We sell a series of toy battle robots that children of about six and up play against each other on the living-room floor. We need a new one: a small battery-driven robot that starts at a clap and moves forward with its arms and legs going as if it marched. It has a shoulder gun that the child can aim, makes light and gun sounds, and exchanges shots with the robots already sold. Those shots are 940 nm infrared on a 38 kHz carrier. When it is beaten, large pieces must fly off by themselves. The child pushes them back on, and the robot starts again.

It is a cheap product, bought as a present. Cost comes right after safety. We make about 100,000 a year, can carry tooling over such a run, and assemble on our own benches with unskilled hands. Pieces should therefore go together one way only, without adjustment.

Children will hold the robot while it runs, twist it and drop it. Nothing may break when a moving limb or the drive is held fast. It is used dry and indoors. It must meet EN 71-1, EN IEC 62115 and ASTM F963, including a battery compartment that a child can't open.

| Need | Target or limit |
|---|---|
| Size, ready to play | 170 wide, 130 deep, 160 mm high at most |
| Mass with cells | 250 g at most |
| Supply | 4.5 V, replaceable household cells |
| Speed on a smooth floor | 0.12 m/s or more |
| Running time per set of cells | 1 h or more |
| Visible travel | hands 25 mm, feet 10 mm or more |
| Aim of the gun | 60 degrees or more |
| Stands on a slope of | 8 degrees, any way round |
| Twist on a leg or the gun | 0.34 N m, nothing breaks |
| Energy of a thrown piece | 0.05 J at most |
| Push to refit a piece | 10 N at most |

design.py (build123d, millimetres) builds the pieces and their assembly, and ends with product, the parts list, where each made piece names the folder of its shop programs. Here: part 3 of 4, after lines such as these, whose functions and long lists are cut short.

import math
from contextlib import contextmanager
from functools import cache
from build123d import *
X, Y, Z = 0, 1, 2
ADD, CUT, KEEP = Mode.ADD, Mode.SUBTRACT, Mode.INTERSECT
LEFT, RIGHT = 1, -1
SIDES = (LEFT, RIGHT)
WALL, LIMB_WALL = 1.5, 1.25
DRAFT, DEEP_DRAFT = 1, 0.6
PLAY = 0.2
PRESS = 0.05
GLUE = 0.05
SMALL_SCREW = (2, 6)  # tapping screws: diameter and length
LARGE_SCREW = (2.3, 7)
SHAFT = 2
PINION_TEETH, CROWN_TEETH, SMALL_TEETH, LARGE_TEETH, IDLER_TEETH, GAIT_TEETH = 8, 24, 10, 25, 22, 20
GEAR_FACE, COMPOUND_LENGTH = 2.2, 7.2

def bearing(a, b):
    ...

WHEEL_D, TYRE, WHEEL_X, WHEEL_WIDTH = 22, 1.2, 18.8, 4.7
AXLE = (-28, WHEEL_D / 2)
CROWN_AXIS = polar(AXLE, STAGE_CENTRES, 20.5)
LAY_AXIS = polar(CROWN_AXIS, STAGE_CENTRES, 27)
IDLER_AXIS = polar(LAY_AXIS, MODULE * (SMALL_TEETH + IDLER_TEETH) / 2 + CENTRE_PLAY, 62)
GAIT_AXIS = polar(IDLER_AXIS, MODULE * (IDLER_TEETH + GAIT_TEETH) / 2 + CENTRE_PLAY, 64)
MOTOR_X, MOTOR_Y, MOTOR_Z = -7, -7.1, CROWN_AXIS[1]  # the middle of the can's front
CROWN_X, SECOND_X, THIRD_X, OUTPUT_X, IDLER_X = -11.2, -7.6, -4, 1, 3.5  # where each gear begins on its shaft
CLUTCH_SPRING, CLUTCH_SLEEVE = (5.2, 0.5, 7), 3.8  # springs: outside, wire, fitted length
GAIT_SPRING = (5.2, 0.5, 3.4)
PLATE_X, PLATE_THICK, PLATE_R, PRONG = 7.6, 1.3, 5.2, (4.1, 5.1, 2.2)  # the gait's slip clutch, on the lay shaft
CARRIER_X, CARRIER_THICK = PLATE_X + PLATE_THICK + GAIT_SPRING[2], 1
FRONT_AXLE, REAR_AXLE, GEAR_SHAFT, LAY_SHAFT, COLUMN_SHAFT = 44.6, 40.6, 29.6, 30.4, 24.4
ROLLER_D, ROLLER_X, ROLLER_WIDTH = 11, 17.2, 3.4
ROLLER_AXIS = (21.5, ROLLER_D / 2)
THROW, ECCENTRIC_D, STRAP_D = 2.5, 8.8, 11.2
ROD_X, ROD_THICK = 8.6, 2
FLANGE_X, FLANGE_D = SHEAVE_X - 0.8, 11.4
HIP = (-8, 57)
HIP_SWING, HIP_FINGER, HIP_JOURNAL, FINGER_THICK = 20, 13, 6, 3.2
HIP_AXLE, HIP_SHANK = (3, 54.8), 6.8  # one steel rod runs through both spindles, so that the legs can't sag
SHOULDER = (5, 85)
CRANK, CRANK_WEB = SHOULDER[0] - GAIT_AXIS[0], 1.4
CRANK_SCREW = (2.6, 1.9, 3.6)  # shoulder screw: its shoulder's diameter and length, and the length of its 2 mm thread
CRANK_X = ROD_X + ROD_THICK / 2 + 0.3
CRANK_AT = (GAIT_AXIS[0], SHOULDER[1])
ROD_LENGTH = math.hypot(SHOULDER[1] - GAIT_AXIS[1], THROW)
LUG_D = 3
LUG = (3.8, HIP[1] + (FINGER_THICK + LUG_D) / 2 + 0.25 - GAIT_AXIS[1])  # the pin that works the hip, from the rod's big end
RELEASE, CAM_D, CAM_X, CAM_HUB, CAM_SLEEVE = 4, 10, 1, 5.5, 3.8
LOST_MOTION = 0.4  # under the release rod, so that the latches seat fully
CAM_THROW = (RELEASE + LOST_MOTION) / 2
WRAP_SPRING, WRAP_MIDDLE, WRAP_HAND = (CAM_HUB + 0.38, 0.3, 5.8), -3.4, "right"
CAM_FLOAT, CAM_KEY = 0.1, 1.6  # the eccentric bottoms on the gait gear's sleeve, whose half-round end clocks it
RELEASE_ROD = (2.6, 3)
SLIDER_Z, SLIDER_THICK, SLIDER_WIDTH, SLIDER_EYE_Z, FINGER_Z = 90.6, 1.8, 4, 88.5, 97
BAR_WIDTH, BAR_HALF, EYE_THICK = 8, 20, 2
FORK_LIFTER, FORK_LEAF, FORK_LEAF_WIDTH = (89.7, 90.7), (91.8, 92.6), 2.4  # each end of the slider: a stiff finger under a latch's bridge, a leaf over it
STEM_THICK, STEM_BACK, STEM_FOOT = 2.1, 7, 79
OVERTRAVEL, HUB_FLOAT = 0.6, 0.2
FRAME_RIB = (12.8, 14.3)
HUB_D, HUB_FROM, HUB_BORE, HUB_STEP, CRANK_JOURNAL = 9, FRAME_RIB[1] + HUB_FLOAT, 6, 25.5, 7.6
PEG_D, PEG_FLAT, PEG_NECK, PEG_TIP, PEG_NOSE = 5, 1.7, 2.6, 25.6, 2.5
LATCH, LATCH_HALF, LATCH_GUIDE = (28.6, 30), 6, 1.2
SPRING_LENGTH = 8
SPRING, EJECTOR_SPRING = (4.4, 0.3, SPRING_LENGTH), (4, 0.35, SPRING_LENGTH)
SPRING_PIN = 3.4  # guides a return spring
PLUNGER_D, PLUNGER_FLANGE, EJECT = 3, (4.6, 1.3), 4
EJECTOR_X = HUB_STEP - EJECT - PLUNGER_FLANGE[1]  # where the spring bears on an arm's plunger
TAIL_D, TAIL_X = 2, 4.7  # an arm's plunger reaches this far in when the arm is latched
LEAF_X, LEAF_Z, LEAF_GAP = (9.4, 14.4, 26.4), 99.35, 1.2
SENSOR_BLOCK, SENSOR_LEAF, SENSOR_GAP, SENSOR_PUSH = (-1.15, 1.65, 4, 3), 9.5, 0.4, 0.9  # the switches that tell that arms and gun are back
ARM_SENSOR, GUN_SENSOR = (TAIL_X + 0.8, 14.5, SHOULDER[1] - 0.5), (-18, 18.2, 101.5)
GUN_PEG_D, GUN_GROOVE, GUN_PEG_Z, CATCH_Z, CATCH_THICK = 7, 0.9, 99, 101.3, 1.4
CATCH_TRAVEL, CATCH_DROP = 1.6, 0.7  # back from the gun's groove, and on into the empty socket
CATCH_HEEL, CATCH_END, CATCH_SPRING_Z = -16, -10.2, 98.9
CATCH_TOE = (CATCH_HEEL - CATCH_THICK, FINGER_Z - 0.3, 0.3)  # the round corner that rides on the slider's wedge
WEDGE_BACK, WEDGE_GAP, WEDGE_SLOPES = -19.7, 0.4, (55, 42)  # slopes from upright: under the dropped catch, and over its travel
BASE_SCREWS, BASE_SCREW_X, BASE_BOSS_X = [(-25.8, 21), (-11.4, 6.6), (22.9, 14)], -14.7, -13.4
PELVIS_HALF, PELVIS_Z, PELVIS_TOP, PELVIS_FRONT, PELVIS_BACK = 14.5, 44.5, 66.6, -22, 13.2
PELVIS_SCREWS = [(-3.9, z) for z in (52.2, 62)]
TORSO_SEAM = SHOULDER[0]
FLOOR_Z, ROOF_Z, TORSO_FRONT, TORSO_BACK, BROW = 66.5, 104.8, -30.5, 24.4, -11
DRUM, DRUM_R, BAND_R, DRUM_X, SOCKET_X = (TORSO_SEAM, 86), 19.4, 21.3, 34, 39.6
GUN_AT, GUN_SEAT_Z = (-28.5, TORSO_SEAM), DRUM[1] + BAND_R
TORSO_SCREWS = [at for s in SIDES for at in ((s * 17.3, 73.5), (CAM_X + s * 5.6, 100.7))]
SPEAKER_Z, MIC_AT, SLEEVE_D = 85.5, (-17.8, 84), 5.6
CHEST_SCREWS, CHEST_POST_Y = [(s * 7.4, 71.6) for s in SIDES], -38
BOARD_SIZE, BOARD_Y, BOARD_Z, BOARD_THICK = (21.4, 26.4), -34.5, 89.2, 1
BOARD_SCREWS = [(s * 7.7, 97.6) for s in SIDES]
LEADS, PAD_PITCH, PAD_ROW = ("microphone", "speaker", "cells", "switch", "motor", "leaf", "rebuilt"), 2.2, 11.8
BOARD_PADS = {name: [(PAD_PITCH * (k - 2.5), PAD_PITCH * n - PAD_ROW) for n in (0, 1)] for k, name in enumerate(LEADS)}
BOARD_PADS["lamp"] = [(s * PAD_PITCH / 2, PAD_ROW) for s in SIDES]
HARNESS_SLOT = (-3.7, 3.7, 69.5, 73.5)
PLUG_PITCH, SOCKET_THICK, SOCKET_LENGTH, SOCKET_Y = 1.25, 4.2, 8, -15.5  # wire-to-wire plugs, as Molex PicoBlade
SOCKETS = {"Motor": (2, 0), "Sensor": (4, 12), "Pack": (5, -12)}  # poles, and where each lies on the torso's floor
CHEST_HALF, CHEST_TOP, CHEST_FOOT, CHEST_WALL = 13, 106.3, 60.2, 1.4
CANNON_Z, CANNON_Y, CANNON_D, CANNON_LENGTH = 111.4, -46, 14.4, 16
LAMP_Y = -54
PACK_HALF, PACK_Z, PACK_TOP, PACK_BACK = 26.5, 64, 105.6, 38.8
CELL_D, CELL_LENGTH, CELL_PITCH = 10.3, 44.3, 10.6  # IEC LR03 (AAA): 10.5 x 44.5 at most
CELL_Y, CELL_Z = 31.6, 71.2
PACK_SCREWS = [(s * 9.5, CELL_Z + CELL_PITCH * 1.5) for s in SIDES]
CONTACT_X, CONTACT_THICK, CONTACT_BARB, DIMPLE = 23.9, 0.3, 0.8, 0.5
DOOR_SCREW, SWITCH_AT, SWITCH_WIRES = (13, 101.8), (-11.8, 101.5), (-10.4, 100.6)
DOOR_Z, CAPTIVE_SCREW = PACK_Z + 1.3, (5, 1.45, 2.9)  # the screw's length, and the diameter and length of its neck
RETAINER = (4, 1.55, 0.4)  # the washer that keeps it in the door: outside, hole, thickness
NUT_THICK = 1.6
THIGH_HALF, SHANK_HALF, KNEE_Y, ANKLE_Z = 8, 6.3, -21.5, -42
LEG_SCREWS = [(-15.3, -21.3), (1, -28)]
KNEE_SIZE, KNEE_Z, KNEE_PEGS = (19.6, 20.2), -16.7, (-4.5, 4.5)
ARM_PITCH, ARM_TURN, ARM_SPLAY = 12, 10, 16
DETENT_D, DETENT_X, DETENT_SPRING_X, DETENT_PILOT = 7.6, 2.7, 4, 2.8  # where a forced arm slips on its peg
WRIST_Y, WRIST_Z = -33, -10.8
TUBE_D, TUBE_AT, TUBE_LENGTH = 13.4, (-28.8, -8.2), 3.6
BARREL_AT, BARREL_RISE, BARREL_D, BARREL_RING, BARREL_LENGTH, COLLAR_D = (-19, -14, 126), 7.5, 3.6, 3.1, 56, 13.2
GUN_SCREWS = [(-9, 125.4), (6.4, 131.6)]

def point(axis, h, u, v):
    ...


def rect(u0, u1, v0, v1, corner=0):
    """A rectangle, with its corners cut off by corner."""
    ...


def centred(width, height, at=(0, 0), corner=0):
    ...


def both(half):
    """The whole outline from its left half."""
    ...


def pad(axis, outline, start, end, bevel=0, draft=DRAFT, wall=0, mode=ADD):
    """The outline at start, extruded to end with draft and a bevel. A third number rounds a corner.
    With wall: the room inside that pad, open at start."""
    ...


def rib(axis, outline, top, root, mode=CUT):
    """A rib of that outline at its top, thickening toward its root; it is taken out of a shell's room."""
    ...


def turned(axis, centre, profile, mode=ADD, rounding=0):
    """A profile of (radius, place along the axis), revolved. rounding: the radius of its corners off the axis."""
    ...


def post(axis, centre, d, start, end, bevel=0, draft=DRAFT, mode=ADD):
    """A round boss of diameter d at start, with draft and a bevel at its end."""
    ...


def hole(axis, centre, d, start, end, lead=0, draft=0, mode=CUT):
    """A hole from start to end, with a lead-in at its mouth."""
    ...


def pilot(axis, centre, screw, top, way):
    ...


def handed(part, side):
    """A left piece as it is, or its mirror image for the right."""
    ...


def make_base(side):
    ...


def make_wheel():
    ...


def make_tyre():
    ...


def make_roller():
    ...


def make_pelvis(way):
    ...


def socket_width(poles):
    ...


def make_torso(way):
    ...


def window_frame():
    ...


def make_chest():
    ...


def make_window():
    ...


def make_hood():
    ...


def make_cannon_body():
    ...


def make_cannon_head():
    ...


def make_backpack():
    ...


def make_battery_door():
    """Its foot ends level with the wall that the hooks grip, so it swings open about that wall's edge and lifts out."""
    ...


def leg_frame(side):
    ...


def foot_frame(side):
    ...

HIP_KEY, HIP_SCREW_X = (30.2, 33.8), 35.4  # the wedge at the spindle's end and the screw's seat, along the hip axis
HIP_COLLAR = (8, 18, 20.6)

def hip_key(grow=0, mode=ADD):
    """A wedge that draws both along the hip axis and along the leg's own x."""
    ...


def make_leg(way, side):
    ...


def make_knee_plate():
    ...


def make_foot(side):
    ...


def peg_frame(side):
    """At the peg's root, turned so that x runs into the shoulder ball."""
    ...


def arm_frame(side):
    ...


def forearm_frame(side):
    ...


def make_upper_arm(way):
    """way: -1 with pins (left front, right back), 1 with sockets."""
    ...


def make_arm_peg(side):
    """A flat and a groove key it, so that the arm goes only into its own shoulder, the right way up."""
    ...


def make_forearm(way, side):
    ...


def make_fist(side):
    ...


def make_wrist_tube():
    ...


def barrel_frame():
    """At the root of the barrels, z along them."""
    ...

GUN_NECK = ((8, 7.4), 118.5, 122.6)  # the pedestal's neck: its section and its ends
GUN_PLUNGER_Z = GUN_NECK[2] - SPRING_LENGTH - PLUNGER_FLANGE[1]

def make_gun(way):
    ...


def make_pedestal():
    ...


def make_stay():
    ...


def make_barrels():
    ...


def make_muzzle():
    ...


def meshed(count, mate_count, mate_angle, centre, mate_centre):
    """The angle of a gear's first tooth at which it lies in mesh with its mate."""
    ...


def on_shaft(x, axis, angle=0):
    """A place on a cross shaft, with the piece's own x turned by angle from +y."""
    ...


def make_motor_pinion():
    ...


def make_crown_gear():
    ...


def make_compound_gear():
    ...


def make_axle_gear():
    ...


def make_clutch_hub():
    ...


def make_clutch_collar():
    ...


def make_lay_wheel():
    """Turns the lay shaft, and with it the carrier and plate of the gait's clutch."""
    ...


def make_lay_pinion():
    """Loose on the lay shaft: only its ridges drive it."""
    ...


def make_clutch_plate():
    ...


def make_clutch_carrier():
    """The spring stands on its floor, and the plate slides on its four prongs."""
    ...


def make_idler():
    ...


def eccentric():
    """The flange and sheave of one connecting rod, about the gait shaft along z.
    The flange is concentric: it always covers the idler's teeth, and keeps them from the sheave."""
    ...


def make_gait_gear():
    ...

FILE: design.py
def make_eccentric():
    end = -WRAP_MIDDLE
    with BuildPart() as key:
        post(Z, (0, 0), CAM_SLEEVE - 0.06, end, end + CAM_KEY + PLAY, draft=0)
        pad(Z, rect(0.03, 3, -3, 3), 0, 10, draft=0, mode=CUT)
    with BuildPart() as sheave:
        post(Z, (0, 0), CAM_HUB, FLANGE_X, end, 0.1, draft=0)
        eccentric()
        add(key.part, mode=CUT)
        hole(Z, (0, 0), SHAFT - PRESS, end, 10, lead=0.15)
    return sheave.part


def make_cam():
    half, end = RELEASE_ROD[0] / 2, WRAP_MIDDLE + CAM_FLOAT / 2
    with BuildPart() as cam:
        post(Z, (CAM_THROW, 0), CAM_D, CAM_X + half, CAM_X - half, draft=0)
        post(Z, (0, 0), CAM_HUB, CAM_X - half, end, 0.1, draft=0)
        hole(Z, (0, 0), CAM_SLEEVE + 0.1, CAM_X + half, end, draft=DEEP_DRAFT)
    return cam.part


def make_shaft(length, d=SHAFT):
    with BuildPart() as shaft:
        Cylinder(d / 2, length)
        chamfer(shaft.edges().filter_by(GeomType.CIRCLE), 0.25)
    return shaft.part


def make_spring(outer, wire, length):
    with BuildPart() as spring:
        with BuildSketch():
            Circle(outer / 2)
            Circle(outer / 2 - wire, mode=CUT)
        extrude(amount=length)
    return spring.part


# ---- Rods, spindles and the burst mechanism


def big_end(side):
    return (GAIT_AXIS[0] + side * THROW, GAIT_AXIS[1])


def rod_frame(side):
    return Pos(side * ROD_X, *big_end(side)) * Rot(X=bearing(big_end(side), CRANK_AT) - 90)


def make_connecting_rod(side):
    half, (lug_y, lug_z) = ROD_THICK / 2, LUG
    with BuildPart() as rod:
        with BuildSketch(Plane.YZ.offset(-half)):
            Circle(STRAP_D / 2)
            Polygon((-1.2, 4), (2, 4), (2, lug_z - 5), (lug_y + 0.8, lug_z - 1.2), (lug_y, lug_z + LUG_D / 2), (2, lug_z + 3), (1.6, ROD_LENGTH), (-1.2, ROD_LENGTH), align=None)
            with Locations((0, ROD_LENGTH)):
                Circle(2.4)
            with Locations(LUG):
                Circle(LUG_D / 2 + 0.1)
        extrude(amount=ROD_THICK)
        post(X, LUG, LUG_D, half, half + 2.8, 0.3, draft=0)
        hole(X, (0, 0), ECCENTRIC_D + PLAY, -half, half)
        post(X, (0, ROD_LENGTH), 4.2, -half, half - CRANK_SCREW[2] - 0.4, 0.3)
        hole(X, (0, ROD_LENGTH), 1.64, half, half - CRANK_SCREW[2] - 0.4, lead=0.15)  # for the crank's shoulder screw
    return handed(rod.part, side)


def make_hip_spindle():
    inner, outer = ROD_X + ROD_THICK / 2 + 0.6, PELVIS_HALF - WALL - 0.3
    d, x0, x1 = HIP_COLLAR
    with BuildPart() as spindle:
        turned(X, (0, 0), [(0, inner), (d / 2, inner), (d / 2, outer), (HIP_JOURNAL / 2, outer), (HIP_JOURNAL / 2, x0), (d / 2, x0), (d / 2, x1 - 0.8), (HIP_SHANK / 2, x1),
                           (HIP_SHANK / 2, HIP_AXLE[1] / 2), (2.6, HIP_KEY[0]), (0, HIP_KEY[0])])  # the top wall of the thigh lies on the shank
        finger = [(1.5, 3), (HIP_FINGER / 2, FINGER_THICK / 2), (HIP_FINGER, FINGER_THICK / 2)]
        pad(X, [*finger, *((y, -z) for y, z in reversed(finger))], inner, outer, draft=0)
        hip_key()
        hole(X, (0, 0), HIP_AXLE[0] + 0.06, inner, HIP_KEY[1] - SMALL_SCREW[1], lead=0.3)
        pilot(X, (0, 0), SMALL_SCREW, HIP_KEY[1], -1)
    return spindle.part


def peg_key(grow=0):
    """The rib below the axis of an arm's socket; grown, the groove in the peg. With the flat it tells left from right."""
    return both([(1 + grow, -3.6), (0.4 + grow, -1.9 + grow)])


def crank_key(grow=0):
    """A wide tongue toward the crank's pin and a narrow one behind, so that a hub takes its crank one way only."""
    r = CRANK_JOURNAL / 2 + grow
    return rect(0.3 - r, 0, -1.4 - grow / 2, 1.4 + grow / 2), rect(0, r - 0.15, -0.6 - grow / 2, 0.6 + grow / 2)


@cache
def peg_socket():
    with BuildPart() as socket:
        hole(X, (0, 0), PEG_D + 2 * PLAY, SOCKET_X, HUB_STEP, lead=0.6, draft=DEEP_DRAFT, mode=ADD)
        pad(X, rect(-PEG_FLAT - PLAY, 4, -4, 4), SOCKET_X, HUB_STEP - 1, draft=DEEP_DRAFT, mode=KEEP)
        rib(X, peg_key(), SOCKET_X + 0.1, HUB_STEP - 1)
    return socket.part


def make_shoulder_hub(side):
    r = HUB_D / 2
    with BuildPart() as hub:
        turned(X, (0, 0), [(0, HUB_FROM), (r + 0.5, HUB_FROM), (r + 0.5, HUB_FROM + 1.3), (r, HUB_FROM + 1.8), (r, SOCKET_X), (0, SOCKET_X)])
        hole(X, (0, 0), HUB_BORE, HUB_FROM, HUB_STEP, draft=DEEP_DRAFT)
        add(peg_socket(), mode=CUT)
        pad(Z, rect(LATCH[0] - 0.4, LATCH[1] + 0.4, -6, 6), 0.5, 6, draft=-DRAFT, mode=CUT)  # window for the latch
        for outline in crank_key(0.1):  # keyways for the crank
            pad(X, outline, HUB_FROM, HUB_FROM + 1.9, draft=0, mode=CUT)
    return handed(hub.part, side)


def make_shoulder_crank():
    """Its journal runs in the torso's frame, between its own disc and the hub."""
    with BuildPart() as crank:
        with BuildSketch(Plane.YZ.offset(CRANK_X)):
            Circle(HUB_D / 2 + 0.7)
            with Locations((-CRANK / 2, 0)):
                SlotCenterToCenter(CRANK, CRANK_SCREW[0] + 2.8)
        extrude(amount=CRANK_WEB)
        post(X, (0, 0), HUB_D + 1.2, CRANK_X + CRANK_WEB, FRAME_RIB[0] - HUB_FLOAT, draft=0)
        post(X, (0, 0), CRANK_JOURNAL, FRAME_RIB[0] - HUB_FLOAT, HUB_FROM, draft=0)
        post(X, (0, 0), HUB_BORE + PRESS, HUB_FROM, HUB_FROM + 3.4, 0.3, DEEP_DRAFT)
        for outline in crank_key():
            pad(X, outline, HUB_FROM, HUB_FROM + 1.7, 0.2, draft=0)
        hole(X, (0, 0), EJECTOR_SPRING[0] + 0.3, HUB_FROM + 3.4, EJECTOR_X - SPRING_LENGTH, draft=DEEP_DRAFT)
        hole(X, (0, 0), TAIL_D + 0.3, CRANK_X, HUB_FROM)
        hole(X, (-CRANK, 0), CRANK_SCREW[0] + 0.1, CRANK_X + CRANK_WEB, CRANK_X, lead=0.2)
    return crank.part


def make_plunger(nose, tail=0):
    """The flange stands on z = 0, and the spring on the flange. An arm's plunger has a tail, which works a switch."""
    d, thick = PLUNGER_FLANGE
    with BuildPart() as plunger:
        post(Z, (0, 0), d, 0, thick, draft=0)
        post(Z, (0, 0), PLUNGER_D, 0, -nose, 0.4, draft=0)
        post(Z, (0, 0), PLUNGER_D, thick, thick + 2, 0.4, draft=0)
        if tail:
            post(Z, (0, 0), TAIL_D, thick, tail, 0.2, draft=0)
    return plunger.part


def make_arm_plunger():
    return make_plunger(PEG_TIP - HUB_STEP + EJECT, HUB_STEP - EJECT - TAIL_X)


def make_arm_latch():
    """A plate that straddles the hub and drops into the peg's groove; the torso's ribs take the pull on the arm."""
    tip, leg, ramp = PEG_NECK / 2 + PLAY / 2, HUB_D / 2 + 0.3, 0.9
    lifter, leaf = FORK_LIFTER[1] - SHOULDER[1], FORK_LEAF[0] - SHOULDER[1]
    with BuildPart() as latch:
        pad(X, both([(1.8, tip), (leg, tip + 1), (leg, 0.1), (LATCH_HALF, 0.1), (LATCH_HALF, leaf - 0.05)]), *LATCH, draft=0)
        pad(X, rect(-SLIDER_WIDTH / 2 - 0.15, SLIDER_WIDTH / 2 + 0.15, tip + 2, lifter + 0.05), *LATCH, draft=0, mode=CUT)  # lets it rise over the slider's finger
        pad(Y, [(LATCH[1] - ramp, tip), (LATCH[1], tip), (LATCH[1], tip + ramp * (PEG_D - PEG_NECK) / 2 / PEG_NOSE)], -3.5, 3.5, draft=0, mode=CUT)
    return latch.part


def make_release_rod():
    (wide, deep), foot = RELEASE_ROD, GAIT_AXIS[1] + CAM_D / 2 - CAM_THROW + LOST_MOTION
    with BuildPart() as rod:
        pad(Y, rect(-wide / 2, wide / 2, foot, SLIDER_EYE_Z), -deep / 2, deep / 2, draft=0)
        pad(X, both([(2.9, foot), (2.9, foot + 1.2), (deep / 2, foot + 3)]), -wide / 2, wide / 2, draft=0)
        post(Y, (0, SLIDER_EYE_Z), 5.2, -deep / 2, deep / 2, draft=0)
        hole(Y, (0, SLIDER_EYE_Z), 5.4, -deep / 2, deep / 2 - EYE_THICK)
        hole(Y, (0, SLIDER_EYE_Z), SMALL_SCREW[0] + 0.1, deep / 2, -deep / 2)
    return rod.part

def make_latch_slider():
    """A stiff bar on a guided stem, which leans on the release rod. Each end lifts an arm's latch with a finger, and presses it home with a leaf that gives way to the peg's nose.
    A wedge draws the gun's catch early in the stroke, and its upright flank holds it there."""
    top, half, end = SLIDER_Z + SLIDER_THICK, SLIDER_WIDTH / 2, LATCH[1] + 0.6
    eye, rod_back, keel = (CAM_X, SLIDER_EYE_Z), GAIT_AXIS[0] + RELEASE_ROD[1] / 2 - TORSO_SEAM, SLIDER_EYE_Z - 2.2
    lifter = [(BAR_HALF - 3, SLIDER_Z + 0.1), (BAR_HALF - 2, FORK_LIFTER[0]), (end, FORK_LIFTER[0]), (end, FORK_LIFTER[1])]
    knee, (lead_in, slope) = (CATCH_TOE[0], CATCH_TOE[1] - WEDGE_GAP), (math.tan(math.radians(angle)) for angle in WEDGE_SLOPES)
    flank = knee[0] + CATCH_TRAVEL
    wedge = [(WEDGE_BACK, top - 0.3), (flank, top - 0.3), (flank, knee[1] - CATCH_TRAVEL / slope), knee, (knee[0] - (FINGER_Z - knee[1]) * lead_in, FINGER_Z), (WEDGE_BACK, FINGER_Z)]
    with BuildPart() as slider:
        for s in SIDES:
            pad(Y, rect(-BAR_HALF, BAR_HALF, SLIDER_Z, top), 0, s * BAR_WIDTH / 2, draft=DEEP_DRAFT)
            pad(Y, [(s * x, z) for x, z in lifter], -half, half, draft=0)
            pad(Y, rect(s * (BAR_HALF - 1), s * end, *FORK_LEAF), -FORK_LEAF_WIDTH / 2, FORK_LEAF_WIDTH / 2, draft=0)
        pad(Y, both([(5.9, keel), (CRANK_X - 0.8, SLIDER_Z + 0.1)]), -1.2, 1.2, draft=0)
        for y, up_to in ((rod_back, SLIDER_EYE_Z), (STEM_BACK, top - 0.1)):
            pad(Y, rect(-STEM_THICK / 2, STEM_THICK / 2, STEM_FOOT, up_to), 0, y, draft=DEEP_DRAFT)
        for outline in (wedge, rect(LEAF_X[2] - 2, LEAF_X[2] - 0.55, top - 0.3, FINGER_Z)):  # for the gun's catch and the leaf switch
            pad(Y, outline, -FORK_LEAF_WIDTH / 2, FORK_LEAF_WIDTH / 2, draft=0)
        post(Z, (CAM_X, 0), SPRING_PIN, top - 0.1, top + 3, 0.4, draft=0)
        pad(Y, centred(4.6, 4.6, eye), 0, rod_back, draft=DEEP_DRAFT)
        pilot(Y, eye, (SMALL_SCREW[0], 5.2), rod_back, 1)
    return slider.part


def make_gun_catch():
    """It lies on the floor of the gun's groove. With the gun out it goes further, and its lug lets go of a switch."""
    tip, top = GUN_AT[0] + GUN_PEG_D / 2 - GUN_GROOVE + 0.02, CATCH_Z + CATCH_THICK
    lug = GUN_SENSOR[0] + 0.75
    with BuildPart() as catch:
        pad(Y, [(tip, CATCH_Z), (CATCH_END, CATCH_Z), (CATCH_END, top), (tip + 0.65, top), (tip, top - 1.2)], -3, 3, draft=0)
        pad(Y, [(CATCH_TOE[0] - 1.5, CATCH_Z), (CATCH_TOE[0], CATCH_SPRING_Z), CATCH_TOE, (CATCH_HEEL, CATCH_TOE[1]), (CATCH_HEEL, CATCH_Z)], -2, 2, draft=0)
        for s in SIDES:  # ears that stop it at the frame when the gun is out
            pad(Y, rect(CATCH_DROP - FRAME_RIB[0] + 0.05, CATCH_END, CATCH_Z, top), s * 3, s * 4.2)
        pad(Y, rect(lug - 1.3, lug, CATCH_Z, top), 3, 5.2, draft=0)
        post(X, (0, CATCH_SPRING_Z), SPRING_PIN, CATCH_HEEL, CATCH_HEEL + SPRING_LENGTH - CATCH_TRAVEL - 0.5, 0.4, draft=0)  # guides the spring
    return catch.part


# ---- Board, and the sleeve of the microphone


def make_board():
    with BuildPart() as board:
        with BuildSketch():
            RectangleRounded(*BOARD_SIZE, 1)
            with Locations([(x, z - BOARD_Z) for x, z in BOARD_SCREWS]):
                Circle(1.1, mode=CUT)
            with Locations([pad for pair in BOARD_PADS.values() for pad in pair]):
                Circle(0.4, mode=CUT)
        extrude(amount=BOARD_THICK)
    return board.part


def make_microphone_sleeve():
    with BuildPart() as sleeve:
        post(Z, (0, 0), SLEEVE_D + 0.25, 0, ELECTRET_MIC_H + 0.9, draft=0)
        hole(Z, (0, 0), ELECTRET_MIC_D - 0.2, ELECTRET_MIC_H + 0.9, 0.8)
        hole(Z, (0, 0), ELECTRET_MIC_FELT + PLAY, 0, 1)
    return sleeve.part


# ---- Bought parts


def make_screw(d, length, tapping=True):
    r, head = (0.95 * d if tapping else d), 0.8 * d
    tip = [(0.1 * d, -length), (d / 2, 0.8 * d - length)] if tapping else [(0.38 * d, -length), (d / 2, 0.12 * d - length)]
    with BuildPart() as screw:
        turned(Z, (0, 0), [(0, -length), *tip, (d / 2, 0), (r, 0), (r, 0.55 * head), (0.65 * r, head), (0, head)])
        with PolarLocations(0, 2, angular_range=180):
            pad(Z, centred(d, 0.25 * d), head, 0.35 * head, draft=0, mode=CUT)
    return screw.part


def make_captive_screw():
    length, neck, neck_length = CAPTIVE_SCREW
    with BuildPart() as screw:
        add(make_screw(2, length, False))
        turned(Z, (0, 0), [(neck / 2, 0), (1.1, 0), (1.1, -neck_length), (1, -neck_length), (neck / 2, 0.2 - neck_length)], CUT)
    return screw.part


def make_retainer():
    d, bore, thick = RETAINER
    with BuildPart() as washer:
        post(Z, (0, 0), d, 0, thick, draft=0)
        hole(Z, (0, 0), bore, 0, thick)
    return washer.part


def make_shoulder_screw():
    d, shoulder, thread = CRANK_SCREW
    tip = -shoulder - thread
    with BuildPart() as screw:
        turned(Z, (0, 0), [(0, tip), (0.6, tip), (1, tip + 0.5), (1, -shoulder), (d / 2, -shoulder), (d / 2, 0), (2.2, 0), (2.2, 0.5), (1.6, 0.9), (0, 0.9)])
        with PolarLocations(0, 2, angular_range=180):
            pad(Z, centred(2, 0.5), 0.9, 0, draft=0, mode=CUT)
    return screw.part


def make_nut():
    with BuildPart() as nut:
        with BuildSketch():
            RegularPolygon(2, 6, major_radius=False, rotation=90)
            Circle(1, mode=CUT)
        extrude(amount=NUT_THICK)
    return nut.part


def make_cell():
    r, body = CELL_D / 2, CELL_LENGTH - 1.2
    with BuildPart() as cell:
        turned(Z, (0, 0), [(0, 0), (r - 0.4, 0), (r, 0.5), (r, body - 0.5), (r - 0.4, body), (1.85, body), (1.85, CELL_LENGTH), (0, CELL_LENGTH)])
    return cell.part


def make_contact(poles):
    """A plate with a dimple for each "+" and a conical spring for each "-", one cell's pitch apart along x."""
    reach, last = 2 * CONTACT_X - CELL_LENGTH - DIMPLE, CELL_PITCH * (len(poles) - 1)
    with BuildPart() as contact:
        pad(Z, rect(-4.4, last + 4.4, -5.3, 5.3), 0, -CONTACT_THICK, draft=0)
        for k, pole in enumerate(poles):
            at = (k * CELL_PITCH, 0)
            if pole == "+":
                post(Z, at, 4, 0, DIMPLE, 0.4, draft=0)
            else:
                turned(Z, at, [(3.1, 0), (3.6, 0), (2.2, reach), (1.7, reach)])
            for y in (-3, 3):  # barbs
                pad(Z, centred(3, 1.2, (at[0], y)), -CONTACT_THICK, -CONTACT_BARB, draft=0)
    return contact.part


def make_lamp():
    with BuildPart() as lamp:
        post(Z, (0, 0), 5.8, 0, 1, draft=0)
        post(Z, (0, 0), 5, 1, 6.1, draft=0)
        with Locations((0, 0, 6.1)):
            Sphere(2.5)
        for s in SIDES:
            pad(Z, centred(0.5, 0.5, (s * 1.25, 0)), 0, -4, draft=0)
    return lamp.part


def make_leaf_switch_block():
    x0, x1, _ = LEAF_X
    with BuildPart() as block:
        pad(X, rect(-2.15, 2.15, LEAF_Z - 0.6, LEAF_Z + 2.7), x0, x1, draft=0)
        for z in (LEAF_Z, LEAF_Z + LEAF_GAP):  # solder tags
            pad(Y, rect(x0 + 0.6, x0 + 2, z, z + 0.2), -2, -4.5, draft=0)
    return block.part


def make_leaf_switch_blade():
    with BuildPart() as blade:
        for z in (LEAF_Z, LEAF_Z + LEAF_GAP):  # both leaves give
            pad(X, rect(-1.3, 1.3, z, z + 0.12), *LEAF_X[1:], draft=0)
    return blade.part


def make_part_switch_block():
    x0, x1, length, height = SENSOR_BLOCK
    with BuildPart() as block:
        pad(Y, rect(x0, x1, -height / 2, height / 2), 0, length, draft=0)
        for k in (0, 1):  # solder tags
            pad(Z, centred(0.2, 1, (0.5 * k, 1 + 2 * k)), -height / 2, -height / 2 - 1.5, draft=0)
    return block.part


def make_part_switch_blade():
    """Both leaves as the latched part bends them, toward +x; free, they stand apart."""
    thick = 0.1
    with BuildPart() as blade:
        for root, tip in ((0, SENSOR_PUSH), (SENSOR_GAP + thick, SENSOR_PUSH + 0.8 * thick)):
            pad(Z, [(root, 0), (tip, -SENSOR_LEAF), (tip + thick, -SENSOR_LEAF), (root + thick, 0)], -1, 1, draft=0)
    return blade.part


def plug_nose(poles, grow=0, mode=ADD):
    """From the socket's mouth at y = 0 inward, with a rib that keys it."""
    half = PLUG_PITCH * poles / 2 + 0.8 - grow / 2  # the socket's sides grip the plug
    pad(Y, rect(-half, half, -1.3 - grow, 1.3 + grow), 0, -3.3 - grow, draft=0, mode=mode)
    pad(Y, rect(half - 0.8 - 2 * grow, half, 1, 1.7 + grow), 0, -3.3 - grow, draft=0, mode=mode)


def make_socket(poles):
    with BuildPart() as socket:
        pad(Y, centred(socket_width(poles), SOCKET_THICK), 0, -SOCKET_LENGTH, draft=0)
        plug_nose(poles, 0.03, CUT)
    return socket.part


def make_plug(poles):
    with BuildPart() as plug:
        plug_nose(poles)
        pad(Y, centred(socket_width(poles) - 0.6, 3), 0, 1.2, draft=0)
    return plug.part


# ---- Bought units, to their data sheets

DC_MOTOR_D = 20.1  # can diameter
DC_MOTOR_FLATS = [15.1]  # thickness over the can's flats; none if it is round
DC_MOTOR_BODY = 25  # length of the can and its end cap
DC_MOTOR_CAP = 5  # length of the end cap
DC_MOTOR_TABS = 3  # length of the terminals behind it
DC_MOTOR_SHAFT = 2  # shaft diameter, round
DC_MOTOR_SHAFT_L = 9  # shaft's end from the front
DC_MOTOR_BOSS = 6.1  # boss round the shaft, diameter
DC_MOTOR_BOSS_H = 1.6  # boss height
DC_MOTOR_SCREWS = []  # threads in the front from the middle, along x; none if it is clamped
DC_MOTOR_THREAD = 0  # their thread
DC_MOTOR_VENTS = []  # cooling windows in the can, height; none if closed


def dc_motor_helper(width, top, length):
    with BuildSketch(Plane.XY.offset(top)) as outline:
        Circle(width / 2)
        for flats in DC_MOTOR_FLATS:
            Rectangle(width + 1, flats + width - DC_MOTOR_D, mode=Mode.INTERSECT)
    return extrude(outline.sketch, -length)


def make_dc_motor_motor():
    top = Align.CENTER, Align.CENTER, Align.MAX
    with BuildPart() as motor:
        add(dc_motor_helper(DC_MOTOR_D, 0, DC_MOTOR_BODY - DC_MOTOR_CAP))
        fillet(motor.faces().sort_by(Axis.Z)[-1].edges(), 0.9)  # the can is drawn from sheet
        add(dc_motor_helper(DC_MOTOR_D - 1, DC_MOTOR_CAP - DC_MOTOR_BODY, DC_MOTOR_CAP))  # plastic end cap
        Cylinder(DC_MOTOR_BOSS / 2, DC_MOTOR_BOSS_H, align=(Align.CENTER, Align.CENTER, Align.MIN))
        Cylinder(DC_MOTOR_SHAFT / 2 + 0.02, 2 * DC_MOTOR_BOSS_H + 2, mode=Mode.SUBTRACT)
        with Locations((0, 0, -DC_MOTOR_BODY)):
            Cylinder(DC_MOTOR_BOSS / 2, DC_MOTOR_TABS / 2, align=top)  # rear bearing
        with Locations((-DC_MOTOR_D * 0.33, 0, -DC_MOTOR_BODY), (DC_MOTOR_D * 0.33, 0, -DC_MOTOR_BODY)):
            Box(0.4, DC_MOTOR_D * 0.1, DC_MOTOR_TABS, align=top)  # terminals
        for x in DC_MOTOR_SCREWS:
            with Locations((x, 0, 0)):
                Cylinder(DC_MOTOR_THREAD / 2, 6, mode=Mode.SUBTRACT)
        for high in DC_MOTOR_VENTS:
            with Locations((0, DC_MOTOR_D / 2, -high), (0, -DC_MOTOR_D / 2, -high)):
                Box(DC_MOTOR_D * 0.35, 4, high, mode=Mode.SUBTRACT)
    return motor.part


def make_dc_motor_shaft():
    with BuildPart() as shaft:
        with Locations((0, 0, -DC_MOTOR_BOSS_H - 0.9)):
            Cylinder(DC_MOTOR_SHAFT / 2, DC_MOTOR_SHAFT_L + DC_MOTOR_BOSS_H + 0.9, align=(Align.CENTER, Align.CENTER, Align.MIN))
        chamfer(shaft.edges().group_by(Axis.Z)[-1], 0.2)
    return shaft.part


SLIDE_SWITCH_L = 8.5  # body length along the travel
SLIDE_SWITCH_W = 3.7  # body width
SLIDE_SWITCH_H = 3.5  # body height, along the lever
SLIDE_SWITCH_TURN = 0  # 0: lever up from the board, 90: lever level with the board
SLIDE_SWITCH_MID = 1.75  # height of the body's middle above the board
SLIDE_SWITCH_LEVER = 4  # how far the lever stands out
SLIDE_SWITCH_LEVER_X = 1.5  # lever size along the travel
SLIDE_SWITCH_LEVER_Y = 1.5  # lever size across
SLIDE_SWITCH_TRAVEL = 2  # travel from one position to the next
SLIDE_SWITCH_WAYS = 2  # positions
SLIDE_SWITCH_PINS = [[-2.5, 0], [0, 0], [2.5, 0]]  # pins' places on the board, x and y
SLIDE_SWITCH_PEGS = []  # x of the frame's solder legs, if it has them
SLIDE_SWITCH_PIN = 0.6  # pin width


def make_slide_switch_body():
    run = SLIDE_SWITCH_TRAVEL * (SLIDE_SWITCH_WAYS - 1)
    with BuildPart() as body:
        with Locations(Location((0, 0, SLIDE_SWITCH_MID), (SLIDE_SWITCH_TURN, 0, 0))):
            Box(SLIDE_SWITCH_L - 0.4, SLIDE_SWITCH_W - 0.4, SLIDE_SWITCH_H)  # base
            with Locations((0, 0, 0.4)):
                Box(SLIDE_SWITCH_L, SLIDE_SWITCH_W, SLIDE_SWITCH_H - 0.8)  # steel frame folded round it
            with Locations((0, 0, SLIDE_SWITCH_H / 2)):
                Box(SLIDE_SWITCH_LEVER_X + run + 0.2, SLIDE_SWITCH_LEVER_Y + 0.2, 2, mode=Mode.SUBTRACT)
        with Locations(*[(x, y, -1.2) for x, y in SLIDE_SWITCH_PINS]):
            Box(SLIDE_SWITCH_PIN, 0.4, 4)
        for x in SLIDE_SWITCH_PEGS:
            with Locations((x, 0, -1)):
                Box(0.3, 1.1, 4)
    return body.part


def make_slide_switch_lever():
    with BuildPart() as lever:  # drawn at the -x end of its travel
        with Locations(Location((-SLIDE_SWITCH_TRAVEL * (SLIDE_SWITCH_WAYS - 1) / 2, 0, SLIDE_SWITCH_MID), (SLIDE_SWITCH_TURN, 0, 0))):
            with Locations((0, 0, SLIDE_SWITCH_H / 2 - 0.95)):
                Box(SLIDE_SWITCH_LEVER_X, SLIDE_SWITCH_LEVER_Y, SLIDE_SWITCH_LEVER + 0.95, align=(Align.CENTER, Align.CENTER, Align.MIN))
    return lever.part


SPEAKER_D = 20  # outside diameter
SPEAKER_H = 4  # depth over all
SPEAKER_RIM = 1.6  # width of the gasket on the rim
SPEAKER_RIM_H = 0.5  # gasket thickness
SPEAKER_TRAY = 2  # basket depth, rim to floor
SPEAKER_FLOOR = 14.6  # diameter of the basket's floor
SPEAKER_CUP = 10  # magnet cup diameter
SPEAKER_VENT = 1.6  # vents in the floor


def make_speaker_basket():
    a, b, g = SPEAKER_D / 2 - SPEAKER_RIM - 0.8, SPEAKER_FLOOR / 2, -SPEAKER_RIM_H
    with BuildPart() as basket:
        with BuildSketch(Plane.XZ):  # 0.5 mm sheet, pressed to a tray with a flat rim
            with BuildLine():
                Polyline((0, -SPEAKER_TRAY), (b, -SPEAKER_TRAY), (a, g), (SPEAKER_D / 2, g), (SPEAKER_D / 2, g - 0.5), (a + 0.5, g - 0.5), (b + 0.4, -SPEAKER_TRAY - 0.5), (0, -SPEAKER_TRAY - 0.5), close=True)
            make_face()
        revolve(axis=Axis.Z)
        with PolarLocations((SPEAKER_CUP + SPEAKER_FLOOR) / 4, 6):
            Cylinder(SPEAKER_VENT / 2, 100, mode=Mode.SUBTRACT)
        with Locations((0, 0, -SPEAKER_H)):
            Cylinder(SPEAKER_CUP / 2, SPEAKER_H - SPEAKER_TRAY, align=(Align.CENTER, Align.CENTER, Align.MIN))  # the magnet in its cup
        fillet(basket.edges().group_by(Axis.Z)[0], 0.5)
    return basket.part


def make_speaker_cone():
    a, g, c = SPEAKER_D / 2 - SPEAKER_RIM, -SPEAKER_RIM_H, SPEAKER_CUP * 0.36
    roll, low = 0.07 * SPEAKER_D, -SPEAKER_TRAY + 0.6
    with BuildPart() as cone:
        with BuildSketch(Plane.XZ):  # rim, roll, cone and dome: one curve drawn twice, 0.25 mm apart
            with BuildLine():
                for up in (0, 0.25):
                    Line((a - 0.02, g + up), (a - 0.8, g + up))
                    ThreePointArc((a - 0.8, g + up), (a - 0.8 - roll / 2, g + up + 0.1 * roll), (a - 0.8 - roll, g + up))
                    Line((a - 0.8 - roll, g + up), (c, low + up))
                    ThreePointArc((c, low + up), (c / 2, low + up + 0.19 * c), (0, low + up + 0.25 * c))
                Line((a - 0.02, g), (a - 0.02, g + 0.25))
                Line((0, low + 0.25 * c), (0, low + 0.25 * c + 0.25))
            make_face()
        revolve(axis=Axis.Z)
    return cone.part


def make_speaker_gasket():
    with BuildPart() as gasket:
        Cylinder(SPEAKER_D / 2, SPEAKER_RIM_H, align=(Align.CENTER, Align.CENTER, Align.MAX))
        Cylinder(SPEAKER_D / 2 - SPEAKER_RIM, SPEAKER_RIM_H, align=(Align.CENTER, Align.CENTER, Align.MAX), mode=Mode.SUBTRACT)
    return gasket.part


def make_speaker_terminals():
    wide = (SPEAKER_FLOOR - SPEAKER_CUP) / 2 - 0.6
    with BuildPart() as terminals:
        with Locations((0, -(SPEAKER_FLOOR + SPEAKER_CUP) / 4, -SPEAKER_TRAY - 0.5)):
            Box(SPEAKER_CUP * 0.38, wide, 0.6, align=(Align.CENTER, Align.CENTER, Align.MAX))
        with Locations((-SPEAKER_CUP * 0.1, -(SPEAKER_FLOOR + SPEAKER_CUP) / 4, -SPEAKER_TRAY - 1.1), (SPEAKER_CUP * 0.1, -(SPEAKER_FLOOR + SPEAKER_CUP) / 4, -SPEAKER_TRAY - 1.1)):
            Cylinder(min(wide, SPEAKER_CUP * 0.2) * 0.4, 0.2, align=(Align.CENTER, Align.CENTER, Align.MAX))  # solder
    return terminals.part


ELECTRET_MIC_D = 4  # diameter of the can
ELECTRET_MIC_H = 1.5  # height of the can, without terminals and cloth (0.2)
ELECTRET_MIC_FELT = 3  # diameter of the dust cloth
ELECTRET_MIC_PORT = 0.8  # sound hole under the cloth
ELECTRET_MIC_PITCH = 1.5  # between the terminals
ELECTRET_MIC_PAD = 0.9  # solder pad
ELECTRET_MIC_PAD_T = 0.2  # how far the solder stands out behind
ELECTRET_MIC_PIN_D = 0.4  # pin diameter (a capsule without pins: within the solder)
ELECTRET_MIC_PIN_L = 0.2  # how far the pins stand out behind (without pins: the solder's height)


def make_electret_mic_can():
    with BuildPart() as can:
        Cylinder(ELECTRET_MIC_D / 2, ELECTRET_MIC_H, align=(Align.CENTER, Align.CENTER, Align.MIN))
        fillet(can.edges().group_by(Axis.Z)[-1], 0.25)
        fillet(can.edges().group_by(Axis.Z)[0], 0.15)  # the edge is rolled over the board
        Cylinder(ELECTRET_MIC_D / 2 - 0.6, 0.2, align=(Align.CENTER, Align.CENTER, Align.MIN), mode=Mode.SUBTRACT)
        with Locations((0, 0, 0.2)):
            Cylinder(ELECTRET_MIC_D / 2 - 0.2, ELECTRET_MIC_H - 0.4, align=(Align.CENTER, Align.CENTER, Align.MIN), mode=Mode.SUBTRACT)
        with Locations((0, 0, ELECTRET_MIC_H)):
            Cylinder(ELECTRET_MIC_PORT / 2, 1, mode=Mode.SUBTRACT)
    return can.part


def make_electret_mic_cloth():
    with BuildPart() as cloth:
        with Locations((0, 0, ELECTRET_MIC_H)):
            Cylinder(ELECTRET_MIC_FELT / 2, 0.2, align=(Align.CENTER, Align.CENTER, Align.MIN))
    return cloth.part


def make_electret_mic_board():
    with BuildPart() as board:
        with Locations((0, 0, 0.2)):
            Cylinder(ELECTRET_MIC_D / 2 - 0.2, 0.4, align=(Align.CENTER, Align.CENTER, Align.MIN))
    return board.part


def make_electret_mic_terminals():
    with BuildPart() as terminals:
        with Locations((-ELECTRET_MIC_PITCH / 2, 0, 0.2), (ELECTRET_MIC_PITCH / 2, 0, 0.2)):
            Cylinder(ELECTRET_MIC_PAD / 2, ELECTRET_MIC_PAD_T + 0.2, align=(Align.CENTER, Align.CENTER, Align.MAX))
            Cylinder(ELECTRET_MIC_PIN_D / 2, ELECTRET_MIC_PIN_L + 0.2, align=(Align.CENTER, Align.CENTER, Align.MAX))
        with Locations((ELECTRET_MIC_PITCH / 2, 0, 0.2)):  # the track that joins ground to the can
            Box(ELECTRET_MIC_D / 2 - 0.6 - ELECTRET_MIC_PITCH / 2, ELECTRET_MIC_PAD / 2, 0.05, align=(Align.MIN, Align.CENTER, Align.MAX))
    return terminals.part


def facing(axis, way, h, at):
    """A place at h along an axis, with the piece's own z pointing along it one way or the other."""
    return Pos(point(axis, h, *at)) * [Rot(Y=way * 90), Rot(X=-way * 90), Rot(X=90 - way * 90)][axis]


def sided(side, at):
    """The left side's own axes on a cross axis; for the right they are turned over."""
    return Pos(0, *at) * Rot(Y=90 - side * 90)


def socket_frame(name):
    """At the middle of a socket's mouth. It lies on the torso's drafted floor: flat in the middle, on edge at the sides."""
    poles, x = SOCKETS[name]
    floor = FLOOR_Z + WALL + GLUE + math.tan(math.radians(DEEP_DRAFT)) * (TORSO_SEAM - SOCKET_Y)
    return Pos(x, SOCKET_Y, floor) * Rot(X=-DEEP_DRAFT) * Pos(0, 0, (socket_width(poles) if x else SOCKET_THICK) / 2) * Rot(Y=90 * bool(x))


if __name__ == "__main__":
    idler = meshed(IDLER_TEETH, GAIT_TEETH, 0, IDLER_AXIS, GAIT_AXIS)
    lay = meshed(SMALL_TEETH, IDLER_TEETH, idler, LAY_AXIS, IDLER_AXIS)
    third = meshed(SMALL_TEETH, LARGE_TEETH, lay, CROWN_AXIS, LAY_AXIS)
    output = meshed(LARGE_TEETH, SMALL_TEETH, third, AXLE, CROWN_AXIS)
    second = meshed(SMALL_TEETH, LARGE_TEETH, third, AXLE, CROWN_AXIS)
    crown = meshed(SMALL_TEETH, LARGE_TEETH, second, CROWN_AXIS, AXLE)
    motor = facing(Y, -1, MOTOR_Y, (MOTOR_X, MOTOR_Z))
    gun, inside = Pos(*GUN_AT, 0), TORSO_FRONT + WALL
    switch = facing(Y, 1, PACK_BACK - WALL - SLIDE_SWITCH_H, SWITCH_AT)
    speaker, microphone = facing(Y, -1, inside, (0, SPEAKER_Z)), facing(Y, -1, inside + 0.8 + ELECTRET_MIC_H, MIC_AT)
    contact = lambda side, k: Pos(side * CONTACT_X, CELL_Y, CELL_Z + k * CELL_PITCH) * Rot(Y=-side * 90)
    cell_way = lambda k: -1 if k % 2 else 1

    compound, wheel, tyre, roller = make_compound_gear(), make_wheel(), make_tyre(), make_roller()
    spindle, crank = make_hip_spindle(), make_shoulder_crank()
    knee, pinned, socketed = make_knee_plate(), make_upper_arm(-1), make_upper_arm(1)
    plunger, latch, spring = make_arm_plunger(), make_arm_latch(), make_spring(*SPRING)
    ejector, clutch_spring = make_spring(*EJECTOR_SPRING), make_spring(*CLUTCH_SPRING)
    shouldered, small, large = make_shoulder_screw(), make_screw(*SMALL_SCREW), make_screw(*LARGE_SCREW)
    cell, bridge = make_cell(), make_contact("+-")
    sensor_block, sensor_blade = make_part_switch_block(), make_part_switch_blade()
    sensors = [Pos(*ARM_SENSOR) * Rot(Y=180), Pos(-ARM_SENSOR[0], *ARM_SENSOR[1:]), Pos(*GUN_SENSOR)]
    ejectors = [*(facing(X, s, s * (EJECTOR_X - SPRING_LENGTH), SHOULDER) for s in SIDES), gun * Pos(0, 0, GUN_NECK[2] - SPRING_LENGTH)]
    returns = [Pos(CAM_X, TORSO_SEAM, SLIDER_Z + SLIDER_THICK), facing(X, 1, CATCH_HEEL, (TORSO_SEAM, CATCH_SPRING_Z))]
    clutches = [on_shaft(OUTPUT_X + GEAR_FACE, AXLE), *(peg_frame(s) * facing(X, s, s * DETENT_SPRING_X, (0, 0)) for s in SIDES)]

    assembly = Compound(children=[
        Pos() * make_base(LEFT),  # Base shell-1
        Pos() * make_base(RIGHT),  # Base lid-1
        *[facing(X, -1, BASE_SCREW_X, at) * small for at in BASE_SCREWS],  # Base screw
        motor * Rot(Z=90) * make_dc_motor_motor(),  # Motor-1
        motor * make_dc_motor_shaft(),  # Motor shaft-1
        motor * Pos(0, 0, 4.8) * Rot(Z=180 + (180 - CROWN_TEETH * crown) / PINION_TEETH) * make_motor_pinion(),  # Motor pinion-1
        on_shaft(CROWN_X, CROWN_AXIS, crown) * make_crown_gear(),  # Crown gear-1
        on_shaft(SECOND_X, AXLE, second) * compound,  # Compound gear-1
        on_shaft(THIRD_X, CROWN_AXIS, third) * compound,  # Compound gear-2
        on_shaft(0, CROWN_AXIS) * make_shaft(GEAR_SHAFT),  # Gear shaft-1
        on_shaft(0, LAY_AXIS) * make_shaft(LAY_SHAFT),  # Lay shaft-1
        on_shaft(OUTPUT_X, LAY_AXIS, lay) * make_lay_wheel(),  # Lay wheel-1
        on_shaft(PLATE_X, LAY_AXIS, lay) * make_lay_pinion(),  # Lay pinion-1
        on_shaft(PLATE_X, LAY_AXIS, lay) * make_clutch_plate(),  # Clutch plate-1
        on_shaft(PLATE_X + PLATE_THICK, LAY_AXIS) * make_spring(*GAIT_SPRING),  # Gait clutch spring-1
        on_shaft(CARRIER_X, LAY_AXIS, lay) * make_clutch_carrier(),  # Clutch carrier-1
        on_shaft(0, AXLE) * make_shaft(FRONT_AXLE),  # Front axle-1
        on_shaft(OUTPUT_X, AXLE, output) * make_clutch_hub(),  # Clutch hub-1
        on_shaft(OUTPUT_X, AXLE, output) * make_axle_gear(),  # Axle gear-1
        *[place * clutch_spring for place in clutches],  # Clutch spring
        on_shaft(OUTPUT_X + GEAR_FACE + CLUTCH_SPRING[2], AXLE) * make_clutch_collar(),  # Clutch collar-1
        *[facing(X, s, s * WHEEL_X, AXLE) * wheel for s in SIDES],  # Wheel
        *[facing(X, s, s * WHEEL_X, AXLE) * tyre for s in SIDES],  # Tyre
        on_shaft(0, ROLLER_AXIS) * make_shaft(REAR_AXLE),  # Rear axle-1
        *[facing(X, s, s * ROLLER_X, ROLLER_AXIS) * roller for s in SIDES],  # Roller
        on_shaft(0, IDLER_AXIS) * make_shaft(COLUMN_SHAFT),  # Idler shaft-1
        on_shaft(IDLER_X, IDLER_AXIS, idler) * make_idler(),  # Idler-1
        on_shaft(0, GAIT_AXIS) * make_shaft(COLUMN_SHAFT),  # Gait shaft-1
        on_shaft(0, GAIT_AXIS) * make_gait_gear(),  # Gait gear-1
        Pos(0, *GAIT_AXIS) * Rot(Z=180) * on_shaft(0, (0, 0)) * make_eccentric(),  # Eccentric-1
        on_shaft(0, GAIT_AXIS, -90) * make_cam(),  # Release cam-1
        on_shaft(WRAP_MIDDLE - WRAP_SPRING[2] / 2, GAIT_AXIS) * make_spring(*WRAP_SPRING),  # Wrap spring-1
        rod_frame(LEFT) * make_connecting_rod(LEFT),  # Left rod-1
        rod_frame(RIGHT) * make_connecting_rod(RIGHT),  # Right rod-1
        Pos(CAM_X, GAIT_AXIS[0], 0) * make_release_rod(),  # Release rod-1
        Pos() * make_pelvis(-1),  # Pelvis front-1
        Pos() * make_pelvis(1),  # Pelvis back-1
        *[facing(Y, 1, HIP[0] + WALL, at) * small for at in PELVIS_SCREWS],  # Pelvis screw
        *[sided(s, HIP) * spindle for s in SIDES],  # Hip spindle
        on_shaft(0, HIP) * make_shaft(HIP_AXLE[1], HIP_AXLE[0]),  # Hip axle-1
        *[facing(X, s, s * HIP_SCREW_X, HIP) * small for s in SIDES],  # Hip screw
        leg_frame(LEFT) * make_leg(1, LEFT),  # Left leg outer-1
        leg_frame(LEFT) * make_leg(-1, LEFT),  # Left leg inner-1
        leg_frame(RIGHT) * make_leg(1, RIGHT),  # Right leg outer-1
        leg_frame(RIGHT) * make_leg(-1, RIGHT),  # Right leg inner-1
        *[leg_frame(s) * facing(X, -s, -s * WALL, at) * small for s in SIDES for at in LEG_SCREWS],  # Leg screw
        *[leg_frame(s) * facing(Y, -1, KNEE_Y, (0, KNEE_Z)) * knee for s in SIDES],  # Knee plate
        foot_frame(LEFT) * make_foot(LEFT),  # Left foot-1
        foot_frame(RIGHT) * make_foot(RIGHT),  # Right foot-1
        Pos() * make_torso(-1),  # Torso front-1
        Pos() * make_torso(1),  # Torso back-1
        *[facing(Y, 1, TORSO_SEAM + 4.1, at) * large for at in TORSO_SCREWS],  # Torso screw
        Pos(0, *SHOULDER) * make_shoulder_hub(LEFT),  # Left shoulder hub-1
        Pos(0, *SHOULDER) * make_shoulder_hub(RIGHT),  # Right shoulder hub-1
        *[sided(s, SHOULDER) * crank for s in SIDES],  # Shoulder crank
        *[facing(X, s, s * (ROD_X + ROD_THICK / 2 + CRANK_SCREW[1]), CRANK_AT) * shouldered for s in SIDES],  # Crank screw
        *[Pos(0, *SHOULDER) * Rot(Z=90 - s * 90) * latch for s in SIDES],  # Arm latch
        *[facing(X, -s, s * (HUB_STEP - EJECT), SHOULDER) * plunger for s in SIDES],  # Arm plunger
        gun * Pos(0, 0, GUN_PLUNGER_Z) * make_plunger(GUN_PLUNGER_Z - GUN_PEG_Z + OVERTRAVEL),  # Gun plunger-1
        *[place * ejector for place in ejectors],  # Ejector spring
        *[place * spring for place in returns],  # Spring
        Pos(0, TORSO_SEAM, 0) * make_latch_slider(),  # Latch slider-1
        facing(Y, -1, GAIT_AXIS[0] + RELEASE_ROD[1] / 2 - EYE_THICK, (CAM_X, SLIDER_EYE_Z)) * small,  # Slider screw-1
        Pos(0, TORSO_SEAM, 0) * make_gun_catch(),  # Gun catch-1
        Pos(0, TORSO_SEAM, 0) * make_leaf_switch_block(),  # Leaf switch block-1
        Pos(0, TORSO_SEAM, 0) * make_leaf_switch_blade(),  # Leaf switch blade-1
        *[place * sensor_block for place in sensors],  # Part switch block
        *[place * sensor_blade for place in sensors],  # Part switch blade
        socket_frame("Motor") * make_socket(SOCKETS["Motor"][0]),  # Motor socket-1
        socket_frame("Motor") * make_plug(SOCKETS["Motor"][0]),  # Motor plug-1
        socket_frame("Sensor") * make_socket(SOCKETS["Sensor"][0]),  # Sensor socket-1
        socket_frame("Sensor") * make_plug(SOCKETS["Sensor"][0]),  # Sensor plug-1
        socket_frame("Pack") * make_socket(SOCKETS["Pack"][0]),  # Pack socket-1
        socket_frame("Pack") * make_plug(SOCKETS["Pack"][0]),  # Pack plug-1
        speaker * make_speaker_basket(),  # Speaker basket-1
        speaker * make_speaker_cone(),  # Speaker cone-1
        speaker * make_speaker_gasket(),  # Speaker gasket-1
        speaker * make_speaker_terminals(),  # Speaker terminals-1
        facing(Y, 1, inside, MIC_AT) * make_microphone_sleeve(),  # Microphone sleeve-1
        microphone * make_electret_mic_can(),  # Microphone can-1
        microphone * make_electret_mic_cloth(),  # Microphone cloth-1
        microphone * make_electret_mic_board(),  # Microphone board-1
        microphone * make_electret_mic_terminals(),  # Microphone terminals-1
        facing(Y, -1, BOARD_Y, (0, BOARD_Z)) * make_board(),  # Board-1
        *[facing(Y, -1, BOARD_Y - BOARD_THICK, at) * small for at in BOARD_SCREWS],  # Board screw
        Pos() * make_chest(),  # Chest-1
        *[facing(Y, 1, CHEST_POST_Y + WALL, at) * large for at in CHEST_SCREWS],  # Chest screw
        window_frame() * facing(Y, -1, CHEST_WALL, (0, 0)) * make_window(),  # Window-1
        Pos() * make_hood(),  # Cannon hood-1
        Pos() * make_cannon_body(),  # Cannon body-1
        facing(Y, -1, CANNON_Y, (0, CANNON_Z)) * make_cannon_head(),  # Cannon head-1
        facing(Y, -1, LAMP_Y, (0, CANNON_Z)) * make_lamp(),  # Infrared lamp-1
        Pos() * make_backpack(),  # Backpack-1
        *[facing(Y, 1, TORSO_BACK + 1.3, at) * large for at in PACK_SCREWS],  # Backpack screw
        *[facing(X, cell_way(k), cell_way(k) * (CONTACT_X - DIMPLE - CELL_LENGTH), (CELL_Y, CELL_Z + k * CELL_PITCH)) * cell for k in range(3)],  # Cell
        contact(LEFT, 0) * bridge,  # Bridge contact-1
        contact(RIGHT, 1) * Rot(Z=180) * bridge,  # Bridge contact-2
        contact(LEFT, 2) * make_contact("+"),  # Plus contact-1
        contact(RIGHT, 0) * make_contact("-"),  # Minus contact-1
        switch * make_slide_switch_body(),  # Switch body-1
        switch * make_slide_switch_lever(),  # Switch lever-1
        Pos() * make_battery_door(),  # Battery door-1
        facing(Y, 1, PACK_BACK + WALL, DOOR_SCREW) * make_captive_screw(),  # Door screw-1
        facing(Y, 1, PACK_BACK, DOOR_SCREW) * make_retainer(),  # Door screw retainer-1
        facing(Y, -1, PACK_BACK - WALL, DOOR_SCREW) * make_nut(),  # Door nut-1
        peg_frame(LEFT) * Rot(Z=-ARM_TURN) * make_arm_peg(LEFT),  # Left arm peg-1

        peg_frame(RIGHT) * Rot(Z=ARM_TURN) * make_arm_peg(RIGHT),  # Right arm peg-1
        *[arm_frame(s) * Rot(Z=90 - s * 90) * pinned for s in SIDES],  # Upper arm pin half
        *[arm_frame(s) * Rot(Z=90 - s * 90) * socketed for s in SIDES],  # Upper arm socket half
        forearm_frame(LEFT) * make_forearm(1, LEFT),  # Left forearm outer-1
        forearm_frame(LEFT) * make_forearm(-1, LEFT),  # Left forearm inner-1
        forearm_frame(RIGHT) * make_forearm(1, RIGHT),  # Right forearm outer-1
        forearm_frame(RIGHT) * make_forearm(-1, RIGHT),  # Right forearm inner-1
        forearm_frame(LEFT) * Pos(0, WRIST_Y, WRIST_Z) * make_fist(LEFT),  # Left fist-1
        forearm_frame(RIGHT) * Pos(0, WRIST_Y, WRIST_Z) * make_fist(RIGHT),  # Right fist-1
        forearm_frame(LEFT) * facing(X, -1, -5.2, TUBE_AT) * make_wrist_tube(),  # Wrist tube-1
        gun * make_gun(-1),  # Gun front-1
        gun * make_gun(1),  # Gun back-1
        *[gun * facing(Y, 1, WALL, at) * small for at in GUN_SCREWS],  # Gun screw
        gun * make_pedestal(),  # Gun pedestal-1
        gun * make_stay(),  # Gun stay-1
        gun * make_barrels(),  # Barrels-1
        gun * barrel_frame() * Pos(0, 0, BARREL_LENGTH) * make_muzzle(),  # Muzzle-1
    ])

    GREEN, BLACK, WHITE = "#5a7328 plastic", "#1e1e20 plastic", "white plastic"
    HANDS = [(LEFT, "left", "Left", 1), (RIGHT, "right", "Right", 2)]
    ACROSS, BACK, UP = [1, 0, 0], [0, 1, 0], [0, 0, 1]

    def made(material, finish, names):
        return {name: {"folder": name.lower().replace(" ", "_"), "material": material, "finish": finish} for name in names.split(", ")}

    def copies(name, first, last):
        return [f"{name}-{k}" for k in range(first, last + 1)]

    def spot(place, *local):
        return [round(v, 2) for v in (place * Pos(*local)).position]

    def way(place, *local):
        return [round(b - a, 4) for a, b in zip(place.position, (place * Pos(*local)).position)]

    def hinge(name, at, on="frame", **more):
        return {"name": name, "type": "hinge", "on": on, "moves": name, "at": [0, *at], "axis": ACROSS, **more}

    def slide(name, on, at, axis, travel, **more):
        return {"name": name, "type": "slide", "on": on, "moves": name, "at": at, "axis": axis, "range": [0, travel], **more}

    def put(names, direction=None, travel=30, **more):
        step = {"put": [names] if isinstance(names, str) else names, **more}
        return step | {"from": direction, "travel": travel} if direction else step

    def group(name, *steps):
        return {"group": name, "steps": list(steps)}

    def lead(colour, d, first, points, last):
        """A wire through points, which leaves and arrives in the directions first and last."""
        inner = [((Vector(c) - Vector(b)).normalized() + (Vector(b) - Vector(a)).normalized()) for a, b, c in zip(points, points[1:], points[2:])]
        ways = [Vector(v).normalized() for v in (first, *inner, last)]
        return {"d": d, "finish": f"{colour} plastic", "through": [["frame", [round(v, 2) for v in p], [round(v, 2) for v in w]] for p, w in zip(points, ways)]}

    def harness(name, n, colour, d, first, points):
        """One of a pair of leads, on through the slot in the torso to its pad on the board."""
        x, z = BOARD_PADS[name][n][0], BOARD_PADS[name][n][1] + BOARD_Z
        lane = (0.42 * (x - PAD_PITCH / 2), TORSO_FRONT + 0.8, HARNESS_SLOT[2] + 1.4 + 1.1 * n)
        rise = (x / 2, TORSO_FRONT - 2.4, HARNESS_SLOT[3] + 1.2 + n)
        return lead(colour, d, first, [*points, lane, rise, (x, BOARD_Y + d / 2, z)], (0.1 * x, -0.3, 1))

    def plugged(socket, k, name, n, colour, d, first, points):
        """A lead to pole k of a plug, and the pigtail from its socket to the board.
        The lead stands in a loop ahead of the rods: slack to plug it in with the torso's front held 40 away."""
        poles, side = SOCKETS[socket]
        plug, tail = (spot(socket_frame(socket), PLUG_PITCH * (k - (poles - 1) / 2), y, 0) for y in (1.2, -SOCKET_LENGTH))
        (x, _, z), start, y = plug, points[-1][0], SOCKET_Y + 4.4 + k * bool(side)
        loop = [(start, y - 9, 88), (start / 2 + x / 3, y - 5, 95 + k / 2), (0.65 * x, y - 1, 89.5), (x, y, 83), (x, y, z + y - plug[1])]
        bend = [(0.6 * x, (tail[1] + TORSO_FRONT + WALL) / 2, (z + HARNESS_SLOT[3] - 2) / 2)] * bool(side)
        return [lead(colour, d, first, [*points, *loop, plug], FORWARD), harness(name, n, colour, d, FORWARD, [tail, *bend])]

    def tag(sensor, k):
        return spot(sensors[sensor], 0.5 * k, 1 + 2 * k, -SENSOR_BLOCK[3] / 2 - 1.5)

    def leg_steps(s, hand, Hand, n):
        frame, outer = leg_frame(s), f"{Hand} leg outer-1"
        return [
            group(f"{hand} leg", put(outer), put(f"{Hand} leg inner-1", way(frame, -s, 0, 0), 15), put(copies("Leg screw", 2 * n - 1, 2 * n), way(frame, -s, 0, 0), 18),
                  put(f"Knee plate-{n}", way(frame, 0, -1, 0), 10), put(f"{Hand} foot-1", [0, 0, -1], 15)),
            put(f"@{hand} leg", [s, 0, 0], 40), put(f"Hip screw-{n}", [s, 0, 0], 15),
        ]
